**Kick-off: petrol unmanned helicopter for observation work**

Survey and rescue crews want to watch pipelines, forest and flood land from places with no runway and no mains power. They need a petrol unmanned single-rotor helicopter that two people can unload, start and fly. We expect to build ten a year. It is a mid-priced product: cost matters, but flight safety comes first.

**Targets**
- Payload 15 kg, including the camera turret and its supply. The rest is carried outside, and must not upset the balance.
- Take-off mass no more than 45 kg, with full tanks and full payload.
- One hour in the hover.
- Main rotor no more than 3 m across, for small clearings.
- Repeated landings at 1 m/s sink without damage, on grass.
- Work from -30 to +40 °C, in rain.

**Safety**
- With the engine stopped, the machine must still steer and come down under control.
- The loss of one battery must not cost us the flight controls.
- If the autopilot or its supply fails, the engine must stop.

**It must fit**
- The crews' transport case, 2.5 x 0.7 x 0.9 m inside, with the main blades off.
- The chosen gyro-stabilised turret: 165 mm across, 3.5 kg, 14.8 V, hung by four M5 screws on a 70 mm square. Shaking from the main rotor must be kept from it.
- The crews' hand starter, whose socket takes a 10 mm hexagon.

Processes, suppliers and the choice of engine are open. Please report any target that can't be met, and don't trim it quietly.

# The design

## What 45 kg asks of the rotor

A hover at 45 kg needs 441 N. A 2.6 m disc has 5.31 m², so the air goes down at √(441 / (2 × 1.225 × 5.31)) = 5.8 m/s. The ideal power is 2.6 kW. At 55% efficiency that is 4.7 kW, or 37 N m at 1,200 rpm. A bought flat-twin two-stroke of 140 cm³ gives 10.3 kW at 7,200 rpm. After 6% of losses, 77 N m reaches the mast at peak, and 70 N m is its rating.

The other load cases are a 1 m/s landing, and an engine that stops in flight.

## Two discs and a 2.5 m case

The tail rotor has to clear the main blades however they flap. With its shaft 1,525 mm behind the mast and 245 mm under the hub, the gap is √(1525² + 245²) - 1298 - 216.5 = 30 mm. Here 1,298 mm is the main tips' reach in the plane of the tail disc, and 216.5 mm that of the tail blades' corners. With the tail blades parked at 45 degrees, the machine is 765 + 1525 + 170 = 2,460 mm long. A 3 m rotor would push the tail back by about 200 mm, and out of the case.

| Choice | Taken | Rejected, and why |
|---|---|---|
| Crankshaft | upright | lying: a bevel pair would carry the full engine torque; now mitre gears carry only the tail's 2 N m or so |
| 6 to 1 reduction | belt 24:32, then spur gears 20:90 | one belt stage: a 144-tooth pulley of 8 mm pitch is 367 mm across, wider than the body |
| Freewheel | on the layshaft | on the mast: it would carry 4.5 times the torque, and the tail would stop with the engine |
| Head | teetering, with a stabiliser bar | no bar: all damping would rest on gyros and servos |
| Main blades | spruce on a steel spar | moulded carbon: lighter, but it needs moulds for twenty blades a year |

## From 7,200 to 1,200 rpm

The engine stands between two 3 mm side plates. A steel disc pack and a self-aligning bearing let the clutch shaft lean, so misalignment doesn't bend the crankshaft. The belt is endless. The engine slides 8 mm forward to fit it and 2 mm back to tension it, drawn by two jack screws.

| Point | Needs | Has |
|---|---|---|
| Clutch | 13.7 N m | 25 N m |
| Belt | 18.2 N m / 40.7 mm = 447 N | 1,500 N |
| Freewheel | 18.2 N m | 50 N m |
| Mast, hovering | 37 N m | 70 N m rated |
| Swashplate rod, full collective | 1.3 N m of blade twist (estimated) / 51 mm × 60% × 2 blades / 3 rods = 10 N | 2.5 N m / 25 mm = 100 N rated |
| Tail servo, full pitch | about two thirds of its rating, estimated | 0.8 N m rated, 2 N m peak |

The tail drive leaves the layshaft after the freewheel, so a windmilling rotor keeps the tail turning. The freewheel may overrun at 6,000 rpm, which lets the rotor reach 1,333.

The hand starter comes down beside the boom onto a 10 mm hexagon. Gears of 17 and 31 teeth multiply its torque by 1.8, and a second sprag bearing releases it when the engine fires.

## Blades that pull ten kilonewtons

A blade of about 0.95 kg, centred at 0.69 m, pulls 0.95 × 0.69 × 126² = 10.4 kN. Weighing will confirm that. The pull goes through a 10 mm fitted bolt into the grip, and onto a roller thrust bearing with a static rating of 28.5 kN, 2.7 times the pull, or 2.2 times at 1,333 rpm. One M10 screw in the spindle's end holds that bearing, at 10.4 kN / 58 mm² = 179 N/mm²; its preload and fatigue have to be worked out before flight.

The 10 x 5 mm spar hangs on the root bush and two cuff screws, so no glue line alone holds it. It lies near the leading edge and brings the balance forward, against flutter.

Each mixing lever takes 27/45 = 60% of its motion from the swashplate and 40% from the bar.

Cold settles the swashplate's fit. Its polymer ball shrinks by about 0.12 mm more than the steel over 50 K. The mast is therefore relieved to 24.85 mm, which leaves 0.17 mm of play warm and 0.05 at -30 °C.

## Keeping 20 Hz off the camera

The rotor shakes at 20 Hz, and the blades at 40. The nose, about 6.4 kg with turret, battery and recorder, floats on four wire rope isolators of 4 N/mm. It bounces at √(16,000 / 6.4) / 2π = 8 Hz, so about a fifth of the up-and-down motion at 20 Hz gets through. Its rocking should stay under 14 Hz, by estimate, but at 14 Hz 1 / ((20 / 14)² - 1) = 96% would get through. The rocking has to be worked out before release, and slowed with softer isolators if it is near that.

Two long struts hold the 40 mm boom at 860 mm behind the mast. They should put its bending near 25 Hz. That is an estimate, and close to 20.

## Legs, load and silencer

Two bows of hardened 16 x 1.2 mm steel tube are the springs. They should give 21 mm and spring back from 1.25 m/s. A spring that stops 1.25 m/s in about 20 mm makes 6.4 g at 1 m/s. Fifteen kilograms then pull 15 × (62.5 + 9.8) = 1,085 N on the load eye, which is rated at 140 kg, or 1,370 N. The eye hangs under the mast, where a load leaves the balance alone.

From 2 m/s the bows should bend and stop the frame within about 34 mm. The exhaust's shields stand 38 mm off the ground, so about 4 mm would be left, which a drop from 2 m/s has to confirm. Bare hot steel so low can set dry grass alight. Troughs of 0.5 mm stainless sheet therefore lie under the silencer and under the hotter pipe that crosses to it, with 8 mm of air between. Each hangs on one pair of tabs, which leaves the hot steel free to grow. The silencer itself lies 47 mm up, and level, because a slope would bring its front nearer to the right tank, 85 mm above it. The shields, and the tailpipe's jet, are to be tested over dry grass. Only a windowed tray parts the silencer's bare top from the plastic tank, so the tank's temperature must be measured too; a shield on top isn't in the model yet.

The tanks stand either side of the frame close to the mast, so burning fuel moves the balance little. Together they hold 5.4 litres, or 4.0 kg.

## Power that outlasts one battery

Two 7.4 V batteries feed the servos, each through its own switch, fuse and diode. Every servo has its own fuse. The ignition is live only while that rail is up and the autopilot holds a line high, so a dead rail or a pulled cable stops the engine.

Leads run in clips over and under the battery trays, and along the boom. The fuel hoses have their own way below them, through grommets and clips on the frame's spacers.

## Ten a year: few moulds

| Pieces | Material | Process, and what it asks |
|---|---|---|
| Side plates | 7075-T6 | laser-cut; windows with round corners |
| Gear case, lid, mounts, tail case | 6061-T6 | milled; bearing seats bored in one set-up |
| Head block, grips, levers, pulleys | 7075-T6 | milled or turned |
| Mast, main gear, spindle | 42CrMo4 | turned; gear teeth hobbed |
| Layshaft, start shaft, teeter pin | 16MnCr5 | turned, case-hardened, ground |
| Landing bows | 42CrMo4 | bent to one radius, hardened |
| Boom, struts, skids | 6061-T6 | sawn or bent tube |
| Main and tail blades | spruce, maple | routed face by face |
| Trays, cowls, avionics box | 5052-H32 | laser-cut, bent |
| Exhaust | stainless 304 | tube and sheet, welded |
| Cover | ABS | vacuum-formed; 3 degrees of draft |
| Tanks | HDPE | rotationally moulded; 25 mm corners |
| Paddles, tail servo clamp | PA12 | sintered powder; the hollow paddles have ways out for it |

Engine, clutch, servos, bearings, isolators and radios are bought.

## Order of assembly, and service

1. Build the gearbox with its swashplate servos, and screw it to the left plate.
2. Add spacers, cross members and engine, loop on the belt, then fit the starter block and the right plate.
3. Add legs and exhaust. Slide in the finished boom and brace it.
4. Fit swashplate and head, then tanks, batteries, nose and cover. The blades go on last, with one bolt each.

In service, the oil is read at a sight glass and drained by a plug over a notch in the left battery tray. The belt is reset with the jack screws.

## Check against the brief

| Target | Verdict |
|---|---|
| 45 kg with 15 kg of payload | **Missed.** The budget is 45 - 15 - 4 = 26 kg empty, or 30.2 with turret and battery. The pieces add up to an estimated 34.9. With full tanks, 10.3 kg of payload remains, turret and battery included. For the full 15 kg the pieces must lose 4.7 kg; how much of that moulded composites would save has to be worked out |
| Outside load keeps the balance | Met in the hover: the eye is on the mast's axis |
| One hour's hover | To be tested; with the tail rotor and losses the engine gives about 5.5 kW, so 4.0 kg / (5.5 × 0.55 kg/kWh) = 1.3 hours at 45 kg |
| Rotor under 3 m | Met, 2.6 m |
| Transport case | Met: 2,460 x 616 x about 790 mm, tail blades at 45 degrees; the stabiliser bar, geared to them, then stands within 10 degrees of the boom |
| Landing at 1 m/s | To be drop-tested |
| -30 to +40 °C, rain | Swashplate fit worked out; cold start, the batteries' current at -30 °C, cooling and sealing to be tested |
| Steering without engine | Tail stays driven; the descent is to be tested |
| One battery lost | Provided: either pack's 25 A fuse carries the rail's 20 A peak; to be tested. Each pack has a switch of its own, since a broken mechanism in a shared one would take all the servos. The autopilot lets the engine start only with both on |
| Engine stops on a failure | Provided in the circuit; to be tested |
| Turret and starter fit | Turret met: four M5 screws on a 70 mm square. The starter's 10 mm hexagon is there, but the boom leaves room for a socket only up to 22 mm across, for 49 mm above the hexagon; the crews' starter has to be measured |
| Two people unload and start it | An estimated 34.9 / 2 = 17.5 kg each, dry; to be tried with a crew |
| Rotor shake at the turret | Not shown: the rocking is to be worked out, then all of it to be tested |
| Cost | Not costed |

Weak spots:
- The extra weight, with wood and metal instead of moulded composites, stays open until you answer the question below.
- The video aerial's tip hangs 20 mm over the ground, so a firm landing presses it down. Its stem is flexible, and that is to be tested.
- The boom's frequency needs a shake test before flight.
- The layshaft's lower bearing lasts (7,900 / 1,380)³ million turns, or about 580 hours at full power, so it is a service item.
- The balance lies an estimated 25 mm behind the mast when dry, and the cyclic has to trim that. How much of the head's 6 degrees of teeter it uses up must be worked out before flight.
- The exhaust blows forward, low on the right, so haze at the camera must be checked.

The model that follows doesn't yet have the lighter pieces. The weight needn't hold up its release if 10.3 kg of payload is enough for your crews: is it, or should we price the moulds?

design.py (build123d, millimetres) builds the pieces and their assembly, and ends with product, the parts list, where each made piece names the folder of its shop programs. Its other words: bodies: what moves as one, the first standing still; joins: how the copies of a body hold; joints: a tree, each at 0 in the pose drawn; stops: copies that meet at the end of a range; loops: pins that close a linkage; couples: gears, screws, belts and cables; cables: drawn only; order: each copy with the way it comes from, and how far; show: about six seconds of the product at work; yearly: how many are made in a year; spec: the ratings, loads, sizes and flows of such a product; drives: what moves each axis; tools: tool points with their payload; balances: it walks, flies, swims or balances. Part 1 of 8:

FILE: design.py
"""Voron-300, a petrol unmanned helicopter. x points to the nose, y to the left, z up; the mast stands at x = y = 0."""

import math
from bisect import bisect
from contextlib import contextmanager
from itertools import accumulate

from build123d import *


# ---- Main axes
ROTOR_R, HUB_Z, AZIMUTH = 1300, 765, -6  # the main rotor turns clockwise, seen from above
BOOM_Z, BOOM_D, BOOM_WALL = 520, 40, 1.5
TAIL_X, TAIL_Y, TAIL_R, TAIL_AZIMUTH = -1525, -100, 215, -35  # the main blades pass 30 ahead of the tail disc, however they flap
NOSE_X, TRACK = 765, 580
PITCH, TAIL_PITCH = 4.5, 6.5  # the middles of -4 to +13 and of -12 to +25
TEETER = 6  # each way, against the dampers; a drooping blade then clears the boom by 50
SWASH_SWING, TAIL_SWING, THROTTLE_SWING = 60, 31, 37.5  # of the servos; a swash servo takes 30 for collective, the rest for cyclic on top of it
TURRET_X, TURRET_Z, TURRET_D = 545, 268, 165

# ---- Threads (ISO 261), clearance holes (ISO 273) and fits
THREAD_PITCH = {3: 0.5, 4: 0.7, 5: 0.8, 6: 1, 8: 1.25, 10: 1.5}
CLEAR = {3: 3.4, 4: 4.5, 5: 5.5, 6: 6.6, 10: 11}
WASHERS = {3: (3.2, 7, 0.5), 4: (4.3, 9, 0.8), 5: (5.3, 10, 1), 6: (6.4, 12, 1.6), 8: (8.4, 16, 1.6), 12: (13, 24, 2.5)}  # ISO 7089
FILLER, SUNK_HEAD = 10, (11.2, 3.1)  # plugs M10 x 1; the head of an ISO 10642 M5
PANEL_THREAD, PANEL_HOLE = 12, 12.2  # M12 x 1, on the switches and the fuel valve
LEAD, RUN, PRESS, TIGHT, BOND = 0.5, 0.06, 0.05, 0.01, 0.1  # lead-in chamfer; play of a running fit; interference of a hub, and of a bearing; room for glue
SLIP, END_PLAY = 0.03, 0.2  # play of a slip fit; float of a shaft between two housings
CONE = 0.3  # height of a drill's point, over its diameter

# ---- Ball bearings: bore, outside, width, and the inner ring's outside
BEARINGS = {"686": (6, 13, 5, 8.2), "6900": (10, 22, 6, 13.8), "6001": (12, 28, 8, 17.1), "6802": (15, 24, 5, 17.9), "6902": (15, 28, 7, 19.2),
            "6002": (15, 32, 9, 20.4), "16004": (20, 42, 8, 27.3), "6005": (25, 47, 12, 32), "6810": (50, 65, 7, 54.8), "2202": (15, 35, 14, 20)}
MAIN_THRUST, TAIL_THRUST, SPRAG = (15, 28, 9), (6, 12, 4.5), (15, 35, 11)  # 81102, F6-12M and CSK15P
FREEWHEEL, FREEWHEEL_FIT, FREEWHEEL_SHIM = (20, 47, 14), 0.02, (37, 46.9, 0.5)  # CSK20PP, its interference in an N6 seat, and a DIN 988 ring of 47 d12
BORE_CLIP, BORE_CLIP_GROOVE = (1.75, 4.4, 7.3, 2.5), (49.5, 1.85, 3.8)  # DIN 472, 47: thickness, width, gap, plier holes; diameter, width, edge beyond it

# ---- Reduction, 6 to 1
MODULE, PINION_TEETH, WHEEL_TEETH, BACKLASH = 1.5, 20, 90, 0.12
BELT_PITCH, BELT_TEETH, BELT_W, BELT_CENTRES, BELT_Z = 8, 60, 30, 127.6, 425  # 480-8M-30
BELT_LAND, BELT_BACK, BELT_TOOTH = 0.69, 1.55, [(0.9, 3.15), (1.7, 2.6), (2.3, 1.55), (2.6, 0)]
SMALL_TEETH, LARGE_TEETH, GROOVE_W, GROOVE_DEPTH, PULLEY_FACE, PULLEY_FLANGE = 24, 32, 5.5, 3.6, 32, 2
FLARE_D, FLARE_OUT = 8, 2.3  # a groove's mouth is an arc about a point so far outside the pulley
PULLEY_BOLTS, PULLEY_RECESS, PULLEY_BOSS, PULLEY_LIP = 20.5, 68, 55, (42, 2)  # the lip over the freewheel: bore, thickness
LAY_X = -MODULE * (PINION_TEETH + WHEEL_TEETH) / 2
ENGINE_X = LAY_X - BELT_CENTRES
MITRE_TEETH, MITRE_FACE, MITRE_BACK, MITRE_PIN, MITRE_HUB = 20, 6.5, 26, 22, 16  # back face and cross pin, from the cone's apex

# ---- Gear case, lid, tower and mitre box
CASE_Z, CASE_WALL, CASE_NARROW, CASE_FLOOR, CASE_H, CASE_RIB, CASE_BOSS = 444, 4, 14, 18, 40, 12, 11
CHAMBER_R, PINION_ROOM, LOBE_HALF, LID_R, LID_T, LUG_T = 71, 23, 38, 82, 10, 6
LID_Z = CASE_Z + CASE_H
LID_TOP = LID_Z + LID_T
CASE_BOLTS_X, CASE_BOLTS_Z = (LAY_X, -44, 0, 48), CASE_Z + 7
LID_BOLT_R, LID_BOLT_ANGLES, DOWEL_ANGLES = 75.5, (22.5, 67.5, 112.5, -22.5, -67.5, -112.5), (45, -135)
BREATHER, DRAIN = (0, 53), (-24, 58)  # the drain lies on the left, over a notch in the battery tray and behind the tank
PAD_R, PAD_W, SIGHT_ANGLE, PICKUP_ANGLE = 79, 18, 135, 0  # two flat pads on the wall, at the middle of the wheel's teeth
PICKUP, PICKUP_GAP = (8, 30), 1  # M8 x 1 and its length
SUMP, SUMP_FLOOR, SHAFT_SEAL = 10, 2.5, (25, 35, 5)  # a cup closes the case under the mast, and a lip seal round the layshaft
RING_DOWEL, RING_DOWEL_DEPTH, RING_DOWELS_X = (7, 7.5), 5, (CASE_BOLTS_X[0], CASE_BOLTS_X[-1])  # they locate the case in the side plates
TOWER_D, TOWER_H, TOWER_FLANGE, TOWER_FOOT, TOWER_SPIGOT, TOWER_BOLT_R, LIP = 54, 71, 76, 5, 4, 32.5, 3
BOX_FRONT, BOX_REAR, BOX_HALF, BOX_TOP, BOX_FOOT, BOX_FOOT_HALF = 24, 58, 25, 25, 6, 36  # from the mitre pair's apex
BOX_BOLTS, BOX_DOWELS = [(x, y) for x in (12, -44) for y in (-31, 31)], [(-16, y) for y in (-31, 31)]
MITRE_ROOM, MITRE_WAY = 36, 34
MAST_D, MAST_Z, MAST_TOP, MAST_COLLAR, MAST_NUT, MAST_NUT_H = 25, 438, 700, 30, 20, 9.6
MAST_BORES = (12, 100), (16, 140)  # diameter and depth, from below and from above
MAST_LOW, MAST_HIGH, MAST_BOLT_Z = CASE_Z + 6, LID_TOP + TOWER_H - LIP - 12, 686  # undersides of the two mast bearings; the head's cross bolt
WHEEL_Z, WHEEL_FACE, WHEEL_HUB, WHEEL_HUB_H, WHEEL_RISE = MAST_LOW + 12, 16, 40, 28, 3
WHEEL_WEB, WHEEL_RIM, WHEEL_HOLES, WHEEL_HOLE, WHEEL_HOLE_R = 3.5, 61.5, 6, 32, 41
MAST_KEY, CLUTCH_KEY, STARTER_KEY = (8, 7, 25, 4), (5, 5, 16, 3), (5, 3, 10, 1.9)  # DIN 6885: width, height, length, depth in the shaft
FREEWHEEL_KEY, PULLEY_KEY = (6, 4, 13.5, 2.5), (3, 3, 14, 1.5)  # likewise, with square ends; the pulley's lies in the freewheel's outer ring
FREEWHEEL_Z = BELT_Z - FREEWHEEL[2] / 2  # its balls run in the middle of the belt
LAY_Z, LAY_BEARING_Z, LAY_SHOULDER, PINION_FACE = FREEWHEEL_Z + 0.5, CASE_Z + 6, 24, 18
END_WASHER_D, END_WASHER_T = 25, 3
OIL_Z = WHEEL_Z + WHEEL_RISE + WHEEL_FACE / 2

# ---- Engine, fan and clutch; heights from the engine's mounting face
ENGINE_Z, ENGINE_BOLTS, CRANKCASE_D, CRANKCASE_H, ENGINE_NOSE = 204, 33, 84, 106, 119
CYLINDERS = ((-1, 66), (1, 82))  # side, height
FIN, FIN_T, FIN_PITCH, FIN_FROM, FINS, BARREL_D = 80, 2, 8, 54, 11, 56
PORT_X, PORT_Y, PORT_BOLTS, PORT_PAD = 42, 92, 18, (25, 15)  # PORT_PAD: half its length and height
CARB_X, CARB_Z, CARB_HALF, FILTER_D = -90, 74, 18, 56
FAN_Z, FAN_D, FAN_T, FAN_H, FAN_BOLT_R, FAN_VANES, VANE_FROM, VANE_T, VANE_SWEEP = 133, 160, 2.5, 23, 23, 12, 52, 2.5, 25  # about 0.15 m3/s
SHROUD_Z, SHROUD_R, SHROUD_H, SHROUD_WALL, SHROUD_POSTS, SHROUD_LID_T, INLET_D = 126, 96, 32, 2, 30, 1, 112
VOLUTE, DUCT_W, DUCT_FROM, DUCT_END, DUCT_R = 10, 86, 60, 136, 10.5  # each half of the wall stands VOLUTE off the fan's axis, and so widens toward its duct
SHROUD_BOLTS = [(s * 63, s * (VOLUTE + y)) for s in (-1, 1) for y in (-75, 75)]
COWL_T, COWL_FROM, COWL_DROP, COWL_LAP, COWL_LAP_FROM, COWL_BOLT, PLUG_WAY = 1, 50, 25, 15, 106, (119, 8), 18  # COWL_DROP: under the cylinder's axis
# The clutch has a shaft of its own, between a steel disc pack on the crankshaft's hub and a self-aligning bearing. Both let it lean, so that the engine may stand 1.8 out of line
HUB_BOLTS, PACK, PACK_BUSH, DRIVE_SPACER = 6, (58, 32, 1.2), (11, 4), (12, 6.5)  # the discs: outside, inside, thickness; a bush and a spacer: diameter, height
FORK_W, FORK_T, FORK_BOSS, CLUTCH_NUT, RELIEF = 13, 8, 24, (12, 1, 10), 1.6  # the shaft's two arms; its thread: size, pitch, length
CLUTCH_Z, CLUTCH_D, CLUTCH_BORE, SHOE_D, SHOE_H, DRUM_H, DRUM_SLEEVE, CLUTCH_L = 179, 84, 15, 77, 17, 25, 30, 58.5
STEADY_Z, STEADY_T, STEADY_ENDS, STEADY_BOLTS, STEADY_HOLE = 447, 17, (-26, 30), (-20, 2), (-12, 24, 13)  # the block over the clutch, from the floor
MOUNT_T, MOUNT_HALF, MOUNT_BOLTS, MOUNT_WINDOW = 12, 44, 18, (36, 24)
TENSION, SLACKEN, JACK_X, JACK_BAR = 2, 8, ENGINE_X - 60, 12  # the engine slides back and forward in the side plates' slots, drawn by two jack screws
# A hand starter's 10 mm socket comes down on the right of the boom. Its pinion turns the clutch shaft through a sprag bearing
STARTER_TEETH, STARTER_FACE, STARTER_Z, START_TEETH, START_FACE, START_ANGLE = 31, 8, 465, 17, 9, -60
START_BUSH, START_HEX, START_TOP = (10, 14, 20), (10, 14), 491  # the hexagon: across flats, length
THROTTLE_Z = 440

# ---- Exhaust
PIPE_D, PIPE_WALL, PIPE_R, PIPE_X, PIPE_CROSS_Z, PIPE_SPREAD = 20, 1, 40, -98, 105, 11.5
CAN_D, CAN_WALL, CAN_L, CAN_X, CAN_Z, CAP_T = 50, 0.8, 310, -30, 72, 1.5
CAN_Y = PIPE_SPREAD - PORT_Y
FLANGE_T, TAILPIPE_L, TAILPIPE_OUT = 4, 180, 15
HANGER_X, HANGER_Z, HANGER_W, HANGER_FOOT, HANGER_LEG = 166, 166, 22, (190, 250), 13  # the foot's ends, along the silencer
# Heat shields keep dry grass off the silencer and the pipe that crosses to it
SHIELD_T, SHIELD_GAP, SHIELD_RIM, SHIELD_TAB = 0.5, 8, 6, (20, 3)  # a tab: its length, and its height over the tube's axis
CAN_SHIELD_L, CAN_SHIELDS_X, PIPE_SHIELD = 204, (18, 223), (164, 71)  # the pipe's: its length, and from the pipe's left corner to its middle

# ---- Frame
FRAME_HALF, PLATE_T, FRAME_Z, BEAM_Z, DECK_Z = 47, 3, 150, 410, 492
FRAME_OUT = FRAME_HALF + PLATE_T
SIDE_OUTLINE = [(-475, 428, 8), (-475, BOOM_Z, 8), (-215, BOOM_Z, 20), (-125, CASE_Z + CASE_NARROW - 0.5, 20), (100, CASE_Z + CASE_NARROW - 0.5, 15), (135, DECK_Z, 15),
                (345, DECK_Z, 6), (345, 455, 10), (322, 430, 20), (322, 205, 20), (215, FRAME_Z, 30), (-228, FRAME_Z, 6), (-238, 172, 8), (-280, 188, 6), (-280, 210, 6), (-55, 210, 25),
                (-55, BEAM_Z, 30), (-350, BEAM_Z, 40)]
SIDE_WINDOWS = [[(-26, 182), (190, 182), (-26, 354)], [(205, 192), (205, 364), (-10, 364)], [(146, 380), (236, 380), (236, 468), (146, 452)], [(6, 392), (54, 392), (54, 436), (6, 436)],
                [(220, 229), (306, 229), (306, 301), (220, 301)], [(270, 375), (306, 375), (306, 462), (270, 462)], [(-174, 165), (-84, 165), (-84, 196), (-174, 196)],
                [(-438, 440), (-347, 426), (-347, 503), (-438, 503)],
                [(-333, 466), (-256, 466), (-256, 505), (-333, 505)], [(-184, 424), (-104, 424), (-104, 441), (-184, 476)], [(220, 170), (300, 203), (220, 203)],
                [(220, 310), (272, 328), (220, 346)], [(64, 415), (116, 415), (116, 437), (64, 437)], [(-274, 423), (-198, 423), (-198, 445), (-274, 445)]]
WINDOW_R, FUEL_VALVE, PACK_SWITCHES = 10, (-41, 300), [(296, 345), (270, 345)]  # all on the left plate, away from the silencer; the front switch is the right battery's
SPACER_D, PILOT_D, PILOT_L, PILOT_PLAY = 10, 7, 2.5, 0.2  # a spacer's ends enter the side plates
LOAD_BEAM, LOAD_EYE = 22, (8, 13, 20, 6, 36, 20)  # under the mast; DIN 580: thread and its length, collar and its height, ring outside and inside
TANK_BOLTS_X, TANK_TRAY_BOLT_Z, KEEPER_BOLTS_X, KEEPER_BOLT_Z, SHELF_BOLTS_X, SHELF_BOLT_Z = (20, 100), 167, (55, 101), 378, (-10, 130), 422
BRACE_X, BRACE_Z = -458, 445
RAIL, RAIL_WALL, RAIL_FROM, RAIL_BOLTS_X = 20, 1.5, 240, (255, 330)
NOSE_SLEEVE, SIDE_SLEEVE = 8, 7  # bonded into the rails, so that their bolts don't crush them
SHELF_T, SHELF_FROM, SHELF_HALF, SHELF_BOLTS = 3, 360, 72, (450, 745)
SHELF_WINDOWS = [(372, 402, 58), (465, 592, 58), (628, 682, 22)]  # from, to, half width

# ---- Landing gear and struts
# The bows are the springs, of hardened steel tube. They give 21 and spring back from 1.25 m/s of sink; from 2 m/s they bend, and stop the frame before the silencer's shields meet the ground
BOWS_X, BOW_D, BOW_WALL, BOW_R, BOW_SLANT = (-66, 130), 16, 1.2, 100, 70
BOW_Z = FRAME_Z - BOW_D / 2
SKID_D, SKID_WALL, SKID_HALF, SKID_TOE, SKID_RISE = 20, 1.5, 260, 60, 20
MEMBER_W, MEMBER_T, MEMBER_BOLTS, SADDLE_Y, SADDLE_W, SADDLE_BOLTS, SADDLE_H = 40, 12, 5.5, 39, 14, 14, 20
TEE_W, TEE_CHEEK, TEE_REACH, TEE_SOCKET = 23, 4, 46, 24
STUB_D, STUB_Z, STUB_REACH, STUB_SOCKET, YOKE_W, YOKE_D, YOKE_HOLE = 16, 141, 155, 22, 24, 40, 32
STRUT_D, STRUT_WALL, STRUT_X, STRUT_DROP = 12, 1, -860, 34  # in flight, with the nose afloat on its isolators, the boom then bends at about 25 Hz, between the rotor's 20 and the blades' 40
EYE_T, END_W, END_KINK, END_REACH, END_SOCKET, BRACE_KINK, BRACE_EYE = 10, 16, 12, 32, 22, 16, 23
END_OFFSET = (END_W - EYE_T) / 2  # the socket is flush with the face that the eye lies on

# ---- Boom and tail drive
SADDLES_X, CLAMP_W, CLAMP_HALF, CLAMP_BOLTS, CLAMP_GAP, CLAMP_EAR, CLAMP_R = (-460, -240), 12, 42, 36, 0.5, 11, 26
SADDLE_DEPTH, SADDLE_SIDE_BOLTS = 38, (21, 32)
QUILL_L, QUILL_FLANGE, QUILL_BORE, QUILL_BOLT = 30, 8, 19, 17
BOOM_PLAY = 0.2  # round what goes into the tube's raw bore
SHAFT_D, SOCKET_D, SOCKET_L, SOCKET_DEPTH, DRIVE_SLOT, DRIVE_PIN = 10, 16, 20, 16, 10, 9
CARRIER_L, CARRIERS, CORD, DRIVE_WALL, DRIVE_PLUG = 10, 3, 2.5, 1, 25
BOOM_FRONT, BOOM_REAR = LAY_X - MITRE_BACK - QUILL_FLANGE, TAIL_X + MITRE_BACK + QUILL_FLANGE
BOOM_L = BOOM_FRONT - BOOM_REAR
DRIVE_INSET = QUILL_L - QUILL_FLANGE + SOCKET_L - SOCKET_DEPTH + 1  # 1 of room for the boom to shrink in the cold
DRIVE_L = BOOM_L - 2 * DRIVE_INSET
TAIL_CASE_FAR, TAIL_FAR_BEARING, TAIL_CAP_T, TAIL_CAP_BOLT_R = 27, 18, 8, 21.5
TAIL_FAR_WALL, TAIL_FAR_BOSS = 20, 29  # the left wall stands back round the boss of its bearing
COLLAR_FROM, COLLAR_HALF, COLLAR_R, COLLAR_SLIT, TAIL_FILLER = 28, 24, (20, 12), 3.4, (7, -4)  # the tail case is slit, and clamps the boom
PINCH_HALF, PINCH_TOP, PINCH_Z, PINCH_BOLTS = 9, 34, 29.5, (43, 53)
BRACKET_T, BRACKET_BOLTS = 6, ((21, 14), (21, -14))
FOOT_W, FOOT_T, TIE_W, TIE_T, LOOM_D = 16, 3, 9, 1.2, 10
# Units on the boom: place, side (1 above, -1 below), body's length, width, height and corner, its stand, the ties' distance from its middle
BOOM_UNITS = {"Compass": (-985, 1, (52, 42, 16, 5), 3, 40), "Satellite antenna": (-750, 1, (110, 48, 12, 5.5), 20, 32), "Modem": (-546, -1, (104, 44, 20, 4), 3, 38),
              "Beacon": (-418, 1, (62, 36, 18, 6), 3, 22), "Ignition battery": (-320, 1, (112, 38, 24, 11), 3, 36)}
# Aerials: place, the ties' distances from it, the stem's diameter and corners (x, z) under the boom's axis, then the sleeve's diameter and end
AERIALS = {"Command aerial": (-818, (-14,), 11, [(0, -80), (-67, -190), (-107, -334)], 14, (-79, -475)),
           "Video aerial": (-658, (-14,), 9, [(0, -120), (2, -220), (-2, -305)], 26, (12, -500)),
           "Beacon aerial": (-418, (-22, 22), 6, [(0, -150), (6, -290), (14, -400)], 10, (36, -475))}
LOOM_TIES = (-1154, -1070)
TAIL_SERVO_X, TAIL_SERVO_DROP, TAIL_SERVO_Y, SERVO_CLAMP_L, SERVO_CLAMP_D = -1270, 36, -8, 28, 47
SERVO_CLAMP_BOLTS, SERVO_CLAMP_PAD, PUSHROD_TUBE = 7, 24.5, (6, 1.4)  # two screws through the pad pin the clamp to the boom

# ---- Tail rotor; x along a blade, z outboard along the shaft, from the hub's centre
TAIL_HUB, TAIL_HUB_FLAT, TAIL_HUB_T, TAIL_BOSS, TAIL_PIN_Z, TAIL_GUIDE = 36, 11, 12, 18, 11, (8.5, 8.5)
TAIL_GRIP_FROM, TAIL_GRIP_TO, TAIL_GRIP_W, TAIL_GRIP_H, TAIL_FORK, TAIL_BOLT = 19, 73, 17, 19, 47, 63
TAIL_HORN_X, TAIL_HORN_Y, TAIL_HORN_T, SHIM = 31, 14, 9, 1
TAIL_SPINDLE, TAIL_SPINDLE_D, TAIL_SINK = 25, 6, 5  # its shoulder stands so deep in the hub, which takes the blade's bending off the thread
TAIL_CHORD, TAIL_THICK, TAIL_ROOT, TAIL_ROOT_W, TAIL_ROOT_FROM, TAIL_RAMP, TAIL_TAPER = 35, 0.14, 13.2, 16, 53, (91, 105), (75, 97)
# Two bonded cuffs take a tail blade's pull to a steel bush. Their rivet (radius, diameter) stands seven diameters from the wood's end
TAIL_CUFF_T, TAIL_CUFF_TO, TAIL_BUSH, TAIL_RIVET, RIVET_HEAD = 1.5, 90, 6, (82, 4), (7, 2.4)
TAIL_CORE = TAIL_ROOT - 2 * TAIL_CUFF_T
TAIL_LINK, SPIDER_Y, SPIDER_T, SPIDER_BOSS = 26, 10, 8, 7  # the links lean out to the horns, so that their balls tilt 21 each way
SLIDER_RING, SLIDER_LUG, SLIDER_T, SLIDER_KEEPER_R = 36, 30, 7, 14.6
SLEEVE_L, SLEEVE_INBOARD = 40, 13  # longer than the lug's reach, so that the slider can't cock
CRANK_ARM, CRANK_W, CRANK_BOSS, BALL_BUSH = 36, 9, 14, (7, 10, 8)  # both of the bellcrank's arms; the slider's ball works in a bush

# ---- Head; x along a blade, from the hub's centre
BARREL, BARREL_HALF, STEM_HALF, STEM_SIDE, STEM_DROP = 38, 32, 18, 16, 93
SPINDLE_D, SPINDLE_BOSS, TEETER_BORE, DAMPER_FROM, DAMPER_D = 15, [(11, 6), (10.2, 15)], 23.5, 22, 32  # the boss (radius, x) tapers out into the spindle
TEETER_PIN, TEETER_BUSH, TEETER_HALF, TEETER_PAD = 10, (12, 10), 21.2, 9  # the pin is pressed into the spindle, and rocks in two PTFE-lined bushes
E_CLIP = 7, 14, 0.9  # DIN 6799: groove, outside, thickness
HEAD_BOLT, BLADE_BOLT_D = 8, 10  # shoulder screws, whose plain shanks fill the holes
GRIP_FROM, GRIP_TO, GRIP_W, GRIP_H, GRIP_SEAT, GRIP_FORK, BLADE_BOLT = 35, 141, 36, 41, 66, 99, 122
THRUST_SEAT, THRUST_ROOM = 2.5, 1  # the grip centres one washer of the thrust bearing, and clears the other
GRIP_NECK, GRIP_ROUND, GRIP_WAIST, ARM_BOLTS, FORK_GAP = 38, 46, 21, (49, 60), 28
ARM_FOOT, ARM_NOSE, ARM_NOSE_T, ARM_T = 8, 34, 8, 14
LEVER_T, LEVER_W, PIVOT_D, PIVOT_L, BUSH_D, BUSH_L, PIVOT_PLAY = 9.8, 13, 5, 10, 8, 8, 0.1  # levers turn on bushes and shoulder screws
MIXER_X, MIXER_BELL, MIXER_BAR = 3, 18, 27
BAR_DROP, BAR_D, BAR_HALF, BAR_WAY = 47, 6, 490, 12
BAR_THREAD, PADDLE_PIN = 12, (468, 2, 12)  # the bar runs plain through a paddle: a nut beyond the tip takes the pull, and a pin (radius, diameter, length) keeps the pitch
SEESAW_HALF, SEESAW_IN, SEESAW_T, SEESAW_RELIEF, BAR_BUSH = 40, 30, 14, 4, 10
BAR_ARM_X, BAR_ARM_DROP, BAR_ARM_T = 34, 20, 8
WEIGHT_Y, WEIGHT_D, WEIGHT_L = 205, 16, 50
PADDLE_FROM, PADDLE_TO, PADDLE_CHORD, PADDLE_THICK = 340, 480, 70, 0.17
# A steel rod in the nose (diameter, length, and how far ahead of the bar) and a hollow tail (from and to, behind the bar) balance a paddle about its bar
PADDLE_ROD, PADDLE_CELL, PADDLE_SKIN, PADDLE_END, POWDER_WAY = (6, 125, 13.5), (5, 42), 1.2, 3, 5
CHORD, THICK, PITCH_AXIS, EDGE_T = 95, 0.12, 0.28, 1.2  # NACA 0012
ROOT_FROM, ROOT_T, ROOT_W, ROOT_RAMP, ROOT_TAPER, ROOT_BUSH = 101, 16, 44, (212, 320), (213, 280), 14
CUFF_T, CUFF_TO, CUFF_END, CUFF_BOLTS_X, CUFF_BOLT_Y = 6, 206, 33, (160, 195), 10  # bonded, and bolted through the wood
# A steel spar runs from the root bush along the leading edge. It carries its own pull and most of the wood's, and balances the aerofoil at 27% of its chord
SPAR_W, SPAR_T, SPAR_NOSE, SPAR_TOP, SPAR_TO = 10, 5, 6, 2, 1270  # SPAR_NOSE: behind the leading edge; SPAR_TOP: over the chord
SPAR_EYE, TANG_EDGE, TANG_RUN_OUT = 26, 8, (215, 275)  # TANG_EDGE: behind the front cuff screws, which pass through the tang

# ---- Swashplate, washout and servos
SWASH_Z, SWASH_BALL, SWASH_R, SWASH_TOP, SWASH_FLANGE, SWASH_BEARING = 612, (25, 42, 20), 40, 10, 6, 15
# The mast is relieved as far as the swashplate's polymer ball slides, so that the ball stays free when it shrinks at -30 C
SLIDE_D, SLIDE_TO, SLIDE_RUN_OUT = 24.85, SWASH_Z + 24, 1
OUTER_R, OUTER_RING, OUTER_T, OUTER_TOP, OUTER_LUG, KEEPER_R = 52, 80, 10, 12, 12, 35.5
SERVO_ANGLES, SERVO_Z = (0, 120, 240), 528
WASHOUT_Z, WASHOUT_HALF, WASHOUT_T, GUIDE_PIN = 650, 21, 12, (13.5, 12)
RADIUS_EYE, OUTER_Z = 17, SWASH_Z - OUTER_TOP - OUTER_T / 2
DRAG_LINK, DRAG_BOLTS = 90, (7, 533)  # the link that keeps the standing ring from turning, and the screws of its arm
SERVO_MOUNT_T, SERVO_MOUNT_BOLTS = 8, (-40, 7)
# Servos: case length, width, top and bottom from the ears' underside; ears' length and thickness; holes' pitch along and across; their thread;
# the output from the case's near end; horn's reach, thickness and height
LARGE_SERVO = dict(length=66, width=30, up=15, down=41, ears=83, ear=4, along=75, across=18, m=4, output=16.5, reach=25, horn=6, top=25)
SMALL_SERVO = dict(length=40, width=20, up=10, down=28, ears=54, ear=2.5, along=48, across=10, m=3, output=10, reach=12, horn=4, top=16)
# Ball links: ball, collar, ball's centre over the lever and under the screw's head, eye's diameter and width, shank's diameter and reach
BALL_LINKS = {4: dict(ball=10, collar=6, under=7, over=5, eye=15, wide=4.5, shank=7, reach=20), 3: dict(ball=7, collar=4.4, under=5, over=3.5, eye=10.5, wide=3, shank=5, reach=16)}

# ---- Tanks, trays and cover
TANK_X, TANK_Z, TANK, TANK_CORNER, TANK_WALL, NECK_D, NECK_H, NECK_BORE = 78, 182, (165, 108, 180), 25, 2.5, 34, 20, 28
TRAY_T, TRAY_R, TRAY_L, TRAY_OUT, TRAY_FLANGE, TRAY_LIP, KEEPER_L, KEEPER_OUT = 2, 2, 144, 158, 15, 10, 66, 136
TRAY_WINDOW, WALL_WINDOW = (22, 16, 92), (6, 72, 10, 42)  # under a tank: half length, from, to; in a battery tray's outer wall: from, to, low, high
PAD, PAD_X, PAD_FITTED = (26, 60, 6), 40, 4  # foam under and behind a tank, which presses it against its keeper and its tray's lip
SIDE_PADS, SIDE_PAD_SLOPE = [(45, 309), (112, 255)], -39  # on the side plate's diagonal
TRIM, NECK_GROMMET = (110, 8, 1.5), (40, 32, 48, 2.2)  # rubber on the lip: length, height, wall; round the neck: hole, bore, flange and its thickness
TANK_Y, PROBE_TOP = FRAME_OUT + PAD_FITTED + TANK[1] / 2, 12  # the right tank, which empties last, has a level probe
# The hoses have a way of their own, under the wiring: from elbows on the stoppers through grommets in the side plates, then in clips on the spacers
HOSE_D, PIPE_SPACING, ELBOW, HOSE_GROMMET = 6, 16, (21, 12), (10, 6.4, 14, 2)  # an elbow: its height over the neck, and its reach
HOSE_SPACERS, HOSE_CLIP = [(-70, 170), (-224, 170)], (15, 6.4, 1.5, 8)  # a clip: from its spacer to the hose, bore, wall, width
SHELF_X, SHELF_Z, SHELF_L, SHELF_OUT, SHELF_WINDOW = 60, 436, 200, 143, (7, 70, 13)  # a window under each half of the battery: from, to, half width
DRAIN_NOTCH = 76, 17  # in the tray's inner corner, under the drain plug: from its middle, and from the side plate
LANE_Y, CLIPS_X, CLIP_D, CLIP_T, CLIP_BOLT = 72, (-88, 35, 88), 10, 1.2, 13  # the cables' lane over and under a battery tray, and their P-clips
BATTERY, BATTERY_Y, STRAP_W, STRAP_T, STRAP_SLOT = (160, 44, 40), 114, 20, 1.5, 3
SIDE_RAIL, SIDE_RAIL_FROM, SIDE_RAIL_TO, SIDE_RAIL_BOLTS, COVER_Z = 15, -155, 165, (-25, 145), 505
COVER_ROWS = [(-75, 143, 140, 3.6), (0, 143, 137, 3.6), (110, 143, 120, 3.4), (190, 128, 93, 3), (245, 104, 66, 2.6), (278, 76, 44, 2.4), (295, 44, 24, 2.2), (300, 20, 10, 2.1)]  # x, half width, height, fullness
COVER_WALL, COVER_RIM, COVER_DRAFT, COVER_FLANGE, COVER_SLOT, COVER_BOLTS = 1.5, 1.8, 3, 16, 150, (5, 125)
COVER_BOLT_Y = SHELF_OUT + SIDE_RAIL / 2

# ---- Nose and equipment
BUFFER_D, BUFFER_H, BUFFER_THREAD, BUFFERS = 20, 30, 8, [(x, y) for x in (420, 610) for y in (-58, 58)]
# The nose floats on four wire rope isolators. It bounces at 8 Hz, and none of its modes is over 14, so that the rotor's 20 is kept from the camera
ISOLATOR_BAR, ISOLATOR_ROPE, ISOLATOR_LOOPS, SNUBBER = (30, 12, 8), 1.6, (7, 12), (10, 8)  # drawn under its load; the snubber: diameter, height
CRADLE_T, POST_D, POSTS = 4, 10, [(x, y) for x in (398, 594) for y in (-90, 90)]
CRADLE_Z = DECK_Z + SHELF_T + BUFFER_H
CRADLE_OUTLINE = [(384, -100, 10), (610, -100, 10), (675, -40, 20), (675, 40, 20), (610, 100, 10), (384, 100, 10)]
CRADLE_WINDOWS = [[(438, -80, 14), (584, -80, 14), (584, 80, 14), (438, 80, 14)], [(602, -40, 10), (658, -28, 10), (658, 28, 10), (602, 40, 10)],
                  [(396, -42, 10), (426, -42, 10), (426, 42, 10), (396, 42, 10)]]
STROBE_AT, STROBE_D, STROBE_H, STUB_AERIAL_AT, STUB_AERIAL_D, STUB_AERIAL_H = (416, -83), 22, 54, (562, -88), 11, 48
PLATFORM_Z, PLATFORM_FROM, PLATFORM_TO, PLATFORM_HALF = 366, 365, 632, 98
PLATFORM_WINDOWS = [(415, 578, 48, 86), (415, 578, -86, -48), (428, 474, -30, 30), (522, 568, -30, 30), (374, 390, -72, 72), (606, 622, -72, 72)]  # from, to, and across
NOSE_BOX_FROM, NOSE_BOX_TO, NOSE_BOX_HALF, NOSE_BOX_H, NOSE_BOX_T, NOSE_BOX_FLANGE, NOSE_LID_T = 392, 600, 76, 88, 1, 14, 0.8
NOSE_BOX_Z = PLATFORM_Z + CRADLE_T
NOSE_BOX_BOLTS, NOSE_BOX_WAYS, GROMMET = 55, (-40, 0, 40), (20, 15, 25, 2)  # every plug passes the hole, and the grommet is slit
PAYLOAD_SWITCH_Z = 66  # in the box's front wall
CHARGE_Y, CHARGE_THREAD, CHARGE_FLANGE, CHARGE_TAIL = 55, 16, (20, 4), 19  # beside the switch: an M12 socket of IEC 61076-2-101, in an M16 x 1.5 hole
SWITCH, SWITCH_TAGS = (29, 19, 17, 8), (9, 5)  # case and its terminals' length; their places
VALVE_D, VALVE_L, VALVE_BARBS, VALVE_REACH = 18, 36, 27, 19
TURRET_FACE, TURRET_WINDOWS = 58, [(-18, 12, 44), (26, 18, 30), (16, -26, 22)]  # y, z and diameter: video, infrared and rangefinder
TURRET_BOLTS, TURRET_WAY, TURRET_BASE, TURRET_BALL_HALF = 35, -52, 134, 56
RECORDER, RECORDER_X, RECORDER_BOLTS = (76, 70, 118), 412, 22
PAYLOAD_BATTERY = (56, 138, 48)
AUTOPILOT, AUTOPILOT_X, BOARD_HOLE, BOARD_T, STANDOFF_H = (70, 100), 442, 4, 1.6, 10  # BOARD_HOLE: from the edges
DOME_X, DOME_D, DOME_H, DOME_BOLTS = 705, 56, 60, 16
POWER_X, POWER_Z, POWER_BOX, POWER_WALL, POWER_FLOOR, POWER_BOLTS, POWER_LID_T = 274, 265, (84, 120, 36), 5, 3, 48, 2
POWER_BOARD, POWER_BOSS, POWER_CORNER, POWER_POST = (72, 86), 5, 5.5, (6, 10)
ENTRY, ENTRY_BOLTS, ENTRY_WAYS, ENTRY_BORE = (68, 28, 15), 28, 11, 13  # split frames close round the leads, whose plugs pass the holes behind them
FRONT_ENTRY, WAY_D, WAY_Z, STOP_Y, STOP_D = 20, 20, 22, -29, 16
# Sockets on the two boards, from each one's middle, and the height at which the wires leave their plugs
POWER_PLUGS = {"servo 1": (-15, 36), "servo 2": (0, 36), "servo 3": (15, 36), "throttle": (-28, 25), "tail servo": (28, 25), "right battery": (28, 8), "left battery": (28, -4),
               "autopilot": (-24, -15), "ignition battery": (-20, -36), "ignition": (-5, -37), "stop": (8, -37)}
AUTOPILOT_PLUGS = {"power": (-14, -24), "recorder": (-14, -4), "modem": (-14, 14), "satellite": (-14, 30), "compass": (-10, 44), "nose antenna": (-12, -44), "turret": (28, -28),
                   "battery": (14, -43), "head temperature": (-27, 22), "fuel": (-27, -33), "inertial unit": (21, 35), "rotor pickup": (31, 3)}
PLUG_H, LAMP, LIGHT_PIPE = 11, (19, -37), (3, 25)  # the lamp shows that the ignition is live
IGNITION, IGNITION_X, IGNITION_Z, IGNITION_BOLTS = (46, 62, 30), 252, 392, 39
INERTIAL, INERTIAL_AT, INERTIAL_BOLTS = (56, 26, 20), (2, 378), 22  # inside the left side plate, close to the centre of gravity

X, Y, Z = Vector(1, 0, 0), Vector(0, 1, 0), Vector(0, 0, 1)
BOTTOM = (Align.CENTER, Align.CENTER, Align.MIN)
SIDES = (-1, 1)


def polar(r, angle):
    return r * math.cos(math.radians(angle)), r * math.sin(math.radians(angle))


def square(half_x, half_y=None, x=0):
    """The four corners of a bolt pattern."""
    return [(x + i * half_x, j * (half_y or half_x)) for i in SIDES for j in SIDES]


def level(points, z):
    return [(x, y, z) for x, y in points]


def facing(point, way, side=None):
    """A place at the point, with its z along the way and its x toward the side."""
    way = Vector(way).normalized()
    side = Vector(side) if side is not None else X if abs(way.X) < 0.9 else Y
    return Location(Plane(Vector(point), side - way * side.dot(way), way))


def spot(place, x=0, y=0, z=0):
    return (place * Pos(x, y, z)).position


def heading(place, way):
    return spot(place, *way) - place.position


# ---- Sizes that follow from the others
LID_BOLTS = [polar(LID_BOLT_R, a) for a in LID_BOLT_ANGLES]
BOX_THROUGH = [(LAY_X + x, y) for x, y in BOX_BOLTS[:2]]  # the mitre box's front screws pass the lid into the case
LID_DOWELS = [polar(LID_BOLT_R, a) for a in DOWEL_ANGLES]
TOWER_BOLTS = [polar(TOWER_BOLT_R, 45 + 90 * k) for k in range(4)]
TAIL_CAP_BOLTS = [polar(TAIL_CAP_BOLT_R, 45 + 90 * k) for k in range(4)]
HUB_HOLES = [polar(FAN_BOLT_R, 360 * k / HUB_BOLTS) for k in range(HUB_BOLTS)]
DRIVE_BOLTS, FORK_BOLTS = HUB_HOLES[:: HUB_BOLTS // 2], [(0, s * FAN_BOLT_R) for s in SIDES]
FAN_BOLTS = [hole for hole in HUB_HOLES if hole not in DRIVE_BOLTS]
CLUTCH_BOLTS = [polar(PULLEY_BOLTS, 90 * k) for k in range(4)]
KEEPER_SCREWS, SLIDER_SCREWS = ([polar(r, 30 + a) for a in SERVO_ANGLES] for r in (KEEPER_R, SLIDER_KEEPER_R))
SERVO_U = OUTER_R + BALL_LINKS[4]["under"] + LARGE_SERVO["top"]  # from the mast to the face of a servo's mount
SERVO_PLACES = [Rot(0, 0, a) * facing((SERVO_U, LARGE_SERVO["reach"], SERVO_Z), -X, Y) for a in SERVO_ANGLES]
MOUNT_SCREWS = [spot(p, x, 0, -SERVO_MOUNT_T / 2) for p in SERVO_PLACES for x in SERVO_MOUNT_BOLTS]
RADIUS_Y = WASHOUT_HALF + PIVOT_PLAY - LEVER_T / 2 - PIVOT_PLAY  # the plane of a radius link
RADIUS_X = math.sqrt(SWASH_R**2 - RADIUS_Y**2)
PHASE = math.degrees(math.asin(RADIUS_Y / SWASH_R))
SPACERS = ([(x, TANK_TRAY_BOLT_Z) for x in TANK_BOLTS_X] + [(x, KEEPER_BOLT_Z) for x in KEEPER_BOLTS_X] + [(x, SHELF_BOLT_Z) for x in SHELF_BOLTS_X]
           + [(POWER_X, POWER_Z + s * POWER_BOLTS) for s in SIDES] + [(IGNITION_X, IGNITION_Z + s * IGNITION_BOLTS) for s in SIDES] + [(BRACE_X, BRACE_Z)] + HOSE_SPACERS)
MEMBER_SCREWS = [(x + s * MEMBER_BOLTS, FRAME_Z + MEMBER_T / 2) for x in (ENGINE_X, 0, *BOWS_X) for s in SIDES]
MOUNT_Z, STEADY_MIDDLE = ENGINE_Z - MOUNT_T / 2, STEADY_Z + STEADY_T / 2
ENGINE_SCREWS = [(ENGINE_X + s * MOUNT_BOLTS, MOUNT_Z) for s in SIDES] + [(ENGINE_X + x, STEADY_MIDDLE) for x in STEADY_BOLTS]
JACKS = [(JACK_X, z) for z in (MOUNT_Z, STEADY_MIDDLE)]
INERTIAL_SCREWS = [(INERTIAL_AT[0] + s * INERTIAL_BOLTS, INERTIAL_AT[1]) for s in SIDES]
HOSE_Z = TANK_Z + TANK[2] + NECK_H + ELBOW[0]
HOSE_WAYS = [(TANK_X + s * PIPE_SPACING / 2, HOSE_Z) for s in SIDES]
DOWEL_SCREWS, CASE_SCREWS = ([(x, CASE_BOLTS_Z) for x in CASE_BOLTS_X if (x in RING_DOWELS_X) == dowelled] for dowelled in (True, False))
SADDLE_SCREWS = [(x, BOOM_Z - z) for x in SADDLES_X for z in SADDLE_SIDE_BOLTS]
BLOCK_SCREWS = CASE_SCREWS + MEMBER_SCREWS + JACKS + SADDLE_SCREWS
START_AT = polar(MODULE * (STARTER_TEETH + START_TEETH) / 2, START_ANGLE)
START_Z = STARTER_Z + PIVOT_PLAY  # the start shaft's shoulder
PACK_Z = FAN_Z + FAN_T + DRIVE_SPACER[1]
FORK_Z = PACK_Z + PACK_BUSH[1]
LAY_KEYWAY = (*FREEWHEEL_KEY[:2], FREEWHEEL_KEY[2] + FREEWHEEL_KEY[0], FREEWHEEL_KEY[3])  # open at the shaft's end, and run out under the sleeve
PULLEY_CLIP_Z = PULLEY_FLANGE + (PULLEY_FACE + FREEWHEEL[2]) / 2  # in the large pulley, from its flange
PULLEY_LIP_Z = PULLEY_CLIP_Z - FREEWHEEL[2] - FREEWHEEL_SHIM[2]
PULLEY_HUB = PULLEY_LIP_Z - PULLEY_LIP[1], PULLEY_CLIP_Z + sum(BORE_CLIP_GROOVE[1:])
STEADY_BEARING_Z = STEADY_Z + STEADY_T - BEARINGS["2202"][2]
CLUTCH_TOP = STARTER_Z + SPRAG[2] - 0.3 - ENGINE_Z - FORK_Z  # on the clutch shaft, where its thread begins
STRUT_RUN = math.hypot(ENGINE_X - STRUT_X, BOOM_Z - STRUT_DROP - STUB_Z)
STRUT_SPLAY = math.degrees(math.atan2(STUB_REACH - CLAMP_HALF - 2 * END_OFFSET, STRUT_RUN - 2 * END_KINK))
STRUT_L = (STRUT_RUN - 2 * END_KINK) / math.cos(math.radians(STRUT_SPLAY)) - 2 * (END_REACH - END_SOCKET + 0.5)
BRACE_RUN = math.hypot(ENGINE_X - BRACE_X, BRACE_Z - STUB_Z)
BRACE_L = (BRACE_RUN - END_KINK - BRACE_KINK) / math.cos(math.radians(STRUT_SPLAY)) - 2 * (END_REACH - END_SOCKET + 0.5)
BRACE_Y = FRAME_OUT + EYE_T / 2 + 2 * END_OFFSET + (BRACE_RUN - END_KINK - BRACE_KINK) * math.tan(math.radians(STRUT_SPLAY))
CAN_PLACE = Pos(CAN_X, CAN_Y, CAN_Z)
TAIL_SEAT = TAIL_HUB / 2 - TAIL_SINK + TAIL_SPINDLE - PIVOT_PLAY - BEARINGS["686"][2] - SHIM - TAIL_THRUST[2]  # where the thrust bearing sits; the shortest shoulder leaves play
OUTER_BEARING = GRIP_SEAT + MAIN_THRUST[2] + SHIM  # in a main grip
CUFF_BOLTS = [(x, s * CUFF_BOLT_Y) for s in SIDES for x in CUFF_BOLTS_X]
TANG_BOLTS = CUFF_BOLTS[:2]
SERVO_CLAMP_X = TAIL_SERVO_X + SMALL_SERVO["output"] - SMALL_SERVO["length"] / 2
THROTTLE_Y = -FRAME_OUT - SMALL_SERVO["ear"] + SMALL_SERVO["top"] + BALL_LINKS[3]["under"]  # the plane of the throttle rod
HEAD_TOP = FIN_FROM + (FINS - 1) * FIN_PITCH
TAIL_BALL = polar(TAIL_HORN_Y + BALL_LINKS[3]["under"], -TAIL_PITCH)  # y and z of a horn's ball
SPIDER_Z = TAIL_BALL[1] - math.sqrt(TAIL_LINK**2 - (TAIL_BALL[0] - SPIDER_Y - BALL_LINKS[3]["under"]) ** 2)
PUSHROD_TUBE_L = TAIL_SERVO_X - TAIL_X - CRANK_ARM - 2 * BALL_LINKS[3]["reach"] - 1
SLIDER_Z = SPIDER_Z - SPIDER_T / 2 - SPIDER_BOSS - BEARINGS["6802"][2]  # the inboard face of the slider's bearing
SLIDER_Y = TAIL_Y - (SLIDER_Z + BEARINGS["6802"][2] - SLIDER_T / 2)  # the middle of the slider's ring


# ---- Features. Each one is noted in FEATURES, from which the shop's programs take their holes, profiles and bends.
FEATURES = []


def rounded_path(corners, closed=False):
    """Lines and arcs through corners (point, radius)."""
    runs = []
    for k, (point, radius) in enumerate(corners):
        if not radius:
            runs.append((point, None, point))
            continue
        back, on = (corners[k - 1][0] - point).normalized(), (corners[(k + 1) % len(corners)][0] - point).normalized()
        half = math.radians(back.get_angle(on)) / 2
        reach = radius / math.tan(half)
        runs.append((point + back * reach, point + (back + on).normalized() * (radius / math.sin(half) - radius), point + on * reach))
    edges = []
    for k, (start, middle, end) in enumerate(runs):
        if middle is not None:
            edges.append(Edge.make_three_point_arc(start, middle, end))
        following = runs[(k + 1) % len(runs)][0]
        if (closed or k + 1 < len(runs)) and (following - end).length > 1e-4:
            edges.append(Edge.make_line(end, following))
    return Wire(edges)


def outline(corners):
    """A sketch through corners (x, y) or (x, y, radius)."""
    face = Face(rounded_path([(Vector(c[0], c[1]), c[2] if len(c) > 2 else 0) for c in corners], closed=True))
    return face if face.normal_at().Z > 0 else -face


def rectangle(x0, x1, y0, y1, r=0):
    return outline([(x0, y0, r), (x1, y0, r), (x1, y1, r), (x0, y1, r)])


def slab(sketch, z0, z1, plane=Plane.XY, mode=Mode.ADD):
    """Extrudes a sketch from z0 to z1 along the plane's normal."""
    extrude(plane.offset(z0) * sketch, amount=z1 - z0, dir=plane.z_dir, mode=mode)


def disc(d, x=0, y=0):
    return Face(Wire.make_circle(d / 2, Plane((x, y, 0))))


def chamfered(profile):
    """The profile with a chamfer at each corner (r, z, chamfer)."""
    points = []
    for k, corner in enumerate(profile):
        here = Vector(*corner[:2])
        neighbours = (profile[k - 1], profile[(k + 1) % len(profile)])
        points += [here + (Vector(*n[:2]) - here).normalized() * corner[2] for n in neighbours] if len(corner) > 2 else [here]
    return [(p.X, p.Y) for p in points]


def round_body(profile):
    return Solid.revolve(Face(Wire.make_polygon([(r, 0, z) for r, z in chamfered(profile)])), 360, Axis.Z)


def turned(profile, plane=Plane.XY):
    """Revolves a profile of corners (r, z) or (r, z, chamfer) about the plane's normal."""
    FEATURES.append(dict(kind="turned", profile=chamfered(profile), plane=plane))
    revolve(plane * Face(Wire.make_polygon([(r, 0, z) for r, z in chamfered(profile)])), Axis(plane.origin, plane.z_dir))

def holes(kind, points, along, d, depth, end, lead, foot, **more):
    mouth = [(d / 2 + lead, 0), (d / 2, lead)] if lead else [(d / 2, 0)]
    cutter = round_body([(0, 0), *mouth, (d / 2, depth), *foot])
    FEATURES.append(dict(kind=kind, points=[Vector(p) for p in points], along=Vector(along).normalized(), d=d, depth=depth, end=end, lead=lead, **more))
    add([cutter.moved(facing(p, along)) for p in points], mode=Mode.SUBTRACT)


def drilled(points, along, d, depth, end="through", lead=0):
    """Plain holes from the points; they end "through", "flat" or in the drill's "cone"."""
    holes("drilled", points, along, d, depth, end, lead, [(0, depth + (CONE * d if end == "cone" else 0))])


def reamed(points, along, d, depth, end="through", lead=0.3):
    """H7 holes, reamed or bored, with a lead-in."""
    pilot = round(d - 0.2, 1) if d < 13 else math.floor(2 * d - 0.2) / 2  # a stock drill
    foot = [(pilot / 2, depth), (pilot / 2, depth + 1), (0, depth + 1 + CONE * pilot)] if end == "cone" else [(0, depth)]
    holes("reamed", points, along, d, depth, end, lead, foot, core=pilot)


def tapped(points, along, m, depth, through=False, pitch=None):
    """Threaded holes; a blind one is drilled two and a half pitches deeper than its thread."""
    pitch = pitch or THREAD_PITCH[m]
    core, deep = round(m - pitch, 1), depth + 2.5 * pitch
    foot = [(0, depth)] if through else [(core / 2, depth), (core / 2, deep), (0, deep + CONE * core)]
    holes("tapped", points, along, m, depth, "through" if through else "cone", 0, foot, pitch=pitch, core=core, deep=deep)


def slotted(a, b, w, t):
    """A slot from a to b, down through sheet of that thickness under z = 0."""
    FEATURES.append(dict(kind="slotted", ends=[Vector(*a), Vector(*b)], w=w))
    slab(bar_outline(a, b, w), -t, 0, mode=Mode.SUBTRACT)


def notched(plane, x0, x1, y0, y1, r, t):
    """A window or notch in a leg of folded sheet, whose middle lies in the plane."""
    FEATURES.append(dict(kind="notched", ends=[plane.from_local_coords(p) for p in ((x0, y0), (x1, y1))], r=r))
    slab(rectangle(x0, x1, y0, y1, r), -t, t, plane, Mode.SUBTRACT)


def pressed_seat(bearing):
    """Diameter and depth of an M7 seat."""
    return BEARINGS[bearing][1] - TIGHT, BEARINGS[bearing][2]


def tapped_sides(points, m, depth, half=FRAME_HALF):
    """Threads in both ends of a piece that stands across the frame, at points (x, z)."""
    for side in SIDES:
        tapped([(x, side * half, z) for x, z in points], -side * Y, m, depth)


def bent_tube(corners, radius, d, wall):
    """Sweeps a tube through the corners, with one bend radius."""
    corners = [Vector(c) for c in corners]
    FEATURES.append(dict(kind="bent", corners=corners, radius=radius, d=d, wall=wall))
    section = Face(Wire.make_circle(d / 2), [Wire.make_circle(d / 2 - wall)] if wall else [])
    path = rounded_path([(c, radius * (0 < k < len(corners) - 1)) for k, c in enumerate(corners)])
    sweep(section.moved(facing(corners[0], corners[1] - corners[0])), path)


def folded(corners, t, radius, width, plane):
    """Sheet whose middle runs through the corners in the plane, centred on it across its width."""
    FEATURES.append(dict(kind="folded", corners=corners, t=t, radius=radius, width=width, plane=plane))
    points = [Vector(*c) for c in corners]
    ways = [(b - a).normalized() for a, b in zip(points, points[1:])]
    skins = []
    for side in SIDES:
        skin = []
        for k, point in enumerate(points):
            before, after = ways[max(k - 1, 0)], ways[min(k, len(ways) - 1)]
            turn = before.cross(after).Z
            p = point + Z.cross(before + after) * (side * t / 2 / (1 + before.dot(after)))
            skin.append((p.X, p.Y, 0 if abs(turn) < 1e-6 else radius if turn * side > 0 else radius + t))
        skins += skin[::side]
    slab(outline(skins), -width / 2, width / 2, plane)


def hexagon(across):
    return outline([polar(across / math.sqrt(3), 60 * k) for k in range(6)])


def bar_outline(a, b, w):
    """A sketch with round ends about the points a and b."""
    a, b = Vector(*a), Vector(*b)
    half = (b - a).length / 2 + w / 2
    return rectangle(-half, half, -w / 2, w / 2, w / 2).moved(facing((a + b) / 2, Z, b - a))


def keyway(key, d, z):
    """The seat of a key in a shaft of that diameter, on +x, from z up."""
    width, _, length, depth = key
    slab(bar_outline((0, z + width / 2), (0, z + length - width / 2), width), d / 2 - depth, d / 2 + 1, SIDEWAYS, Mode.SUBTRACT)


def hub_keyway(key, bore, z0, z1):
    width, height, _, depth = key
    slab(rectangle(0, bore / 2 + height - depth + 0.3, -width / 2, width / 2), z0, z1, mode=Mode.SUBTRACT)


def gear_outline(teeth):
    """Involute teeth, 20 degrees, with a tooth on +x."""
    pitch_r = MODULE * teeth / 2
    base, root, tip = pitch_r * math.cos(math.radians(20)), pitch_r - 1.25 * MODULE, pitch_r + MODULE
    involute = lambda r: math.tan(a := math.acos(min(base / r, 1))) - a
    half = lambda r: math.degrees((math.pi * MODULE - BACKLASH) / 4 / pitch_r + involute(pitch_r) - involute(r))
    low, edges = max(base, root + 0.35), []
    foot = half(low) + math.degrees(0.3 / root)
    for k in range(teeth):
        at = lambda r, a: Vector(*polar(r, 360 * k / teeth + a))
        edges += [Edge.make_line(at(root, -foot), at(low, -half(low))), Edge.make_three_point_arc(*(at(r, -half(r)) for r in (low, pitch_r, tip))),
                  Edge.make_three_point_arc(*(at(tip, s * half(tip)) for s in (-1, 0, 1))), Edge.make_three_point_arc(*(at(r, half(r)) for r in (tip, pitch_r, low))),
                  Edge.make_line(at(low, half(low)), at(root, foot)), Edge.make_line(at(root, foot), at(root, 360 / teeth - foot))]
    return Face(Wire(edges))


def half_thickness(share, chord, thick):
    """Half the height of a symmetric NACA four-digit section, that share of the chord behind its nose."""
    shape = 0.2969 * math.sqrt(share) - 0.126 * share - 0.3516 * share**2 + 0.2843 * share**3 - 0.1036 * share**4
    return 5 * thick * chord * shape + share * EDGE_T / 2


def aerofoil(chord, thick):
    """The section with its nose toward -x and the pitch axis at the origin."""
    shares = [(1 - math.cos(math.pi * k / 16)) / 2 for k in range(17)]
    upper = [Vector((s - PITCH_AXIS) * chord, half_thickness(s, chord, thick)) for s in shares]
    skin = upper[:0:-1] + [Vector(p.X, -p.Y) for p in upper]
    return Face(Wire([Edge.make_spline(skin), Edge.make_line(skin[-1], skin[0])]))
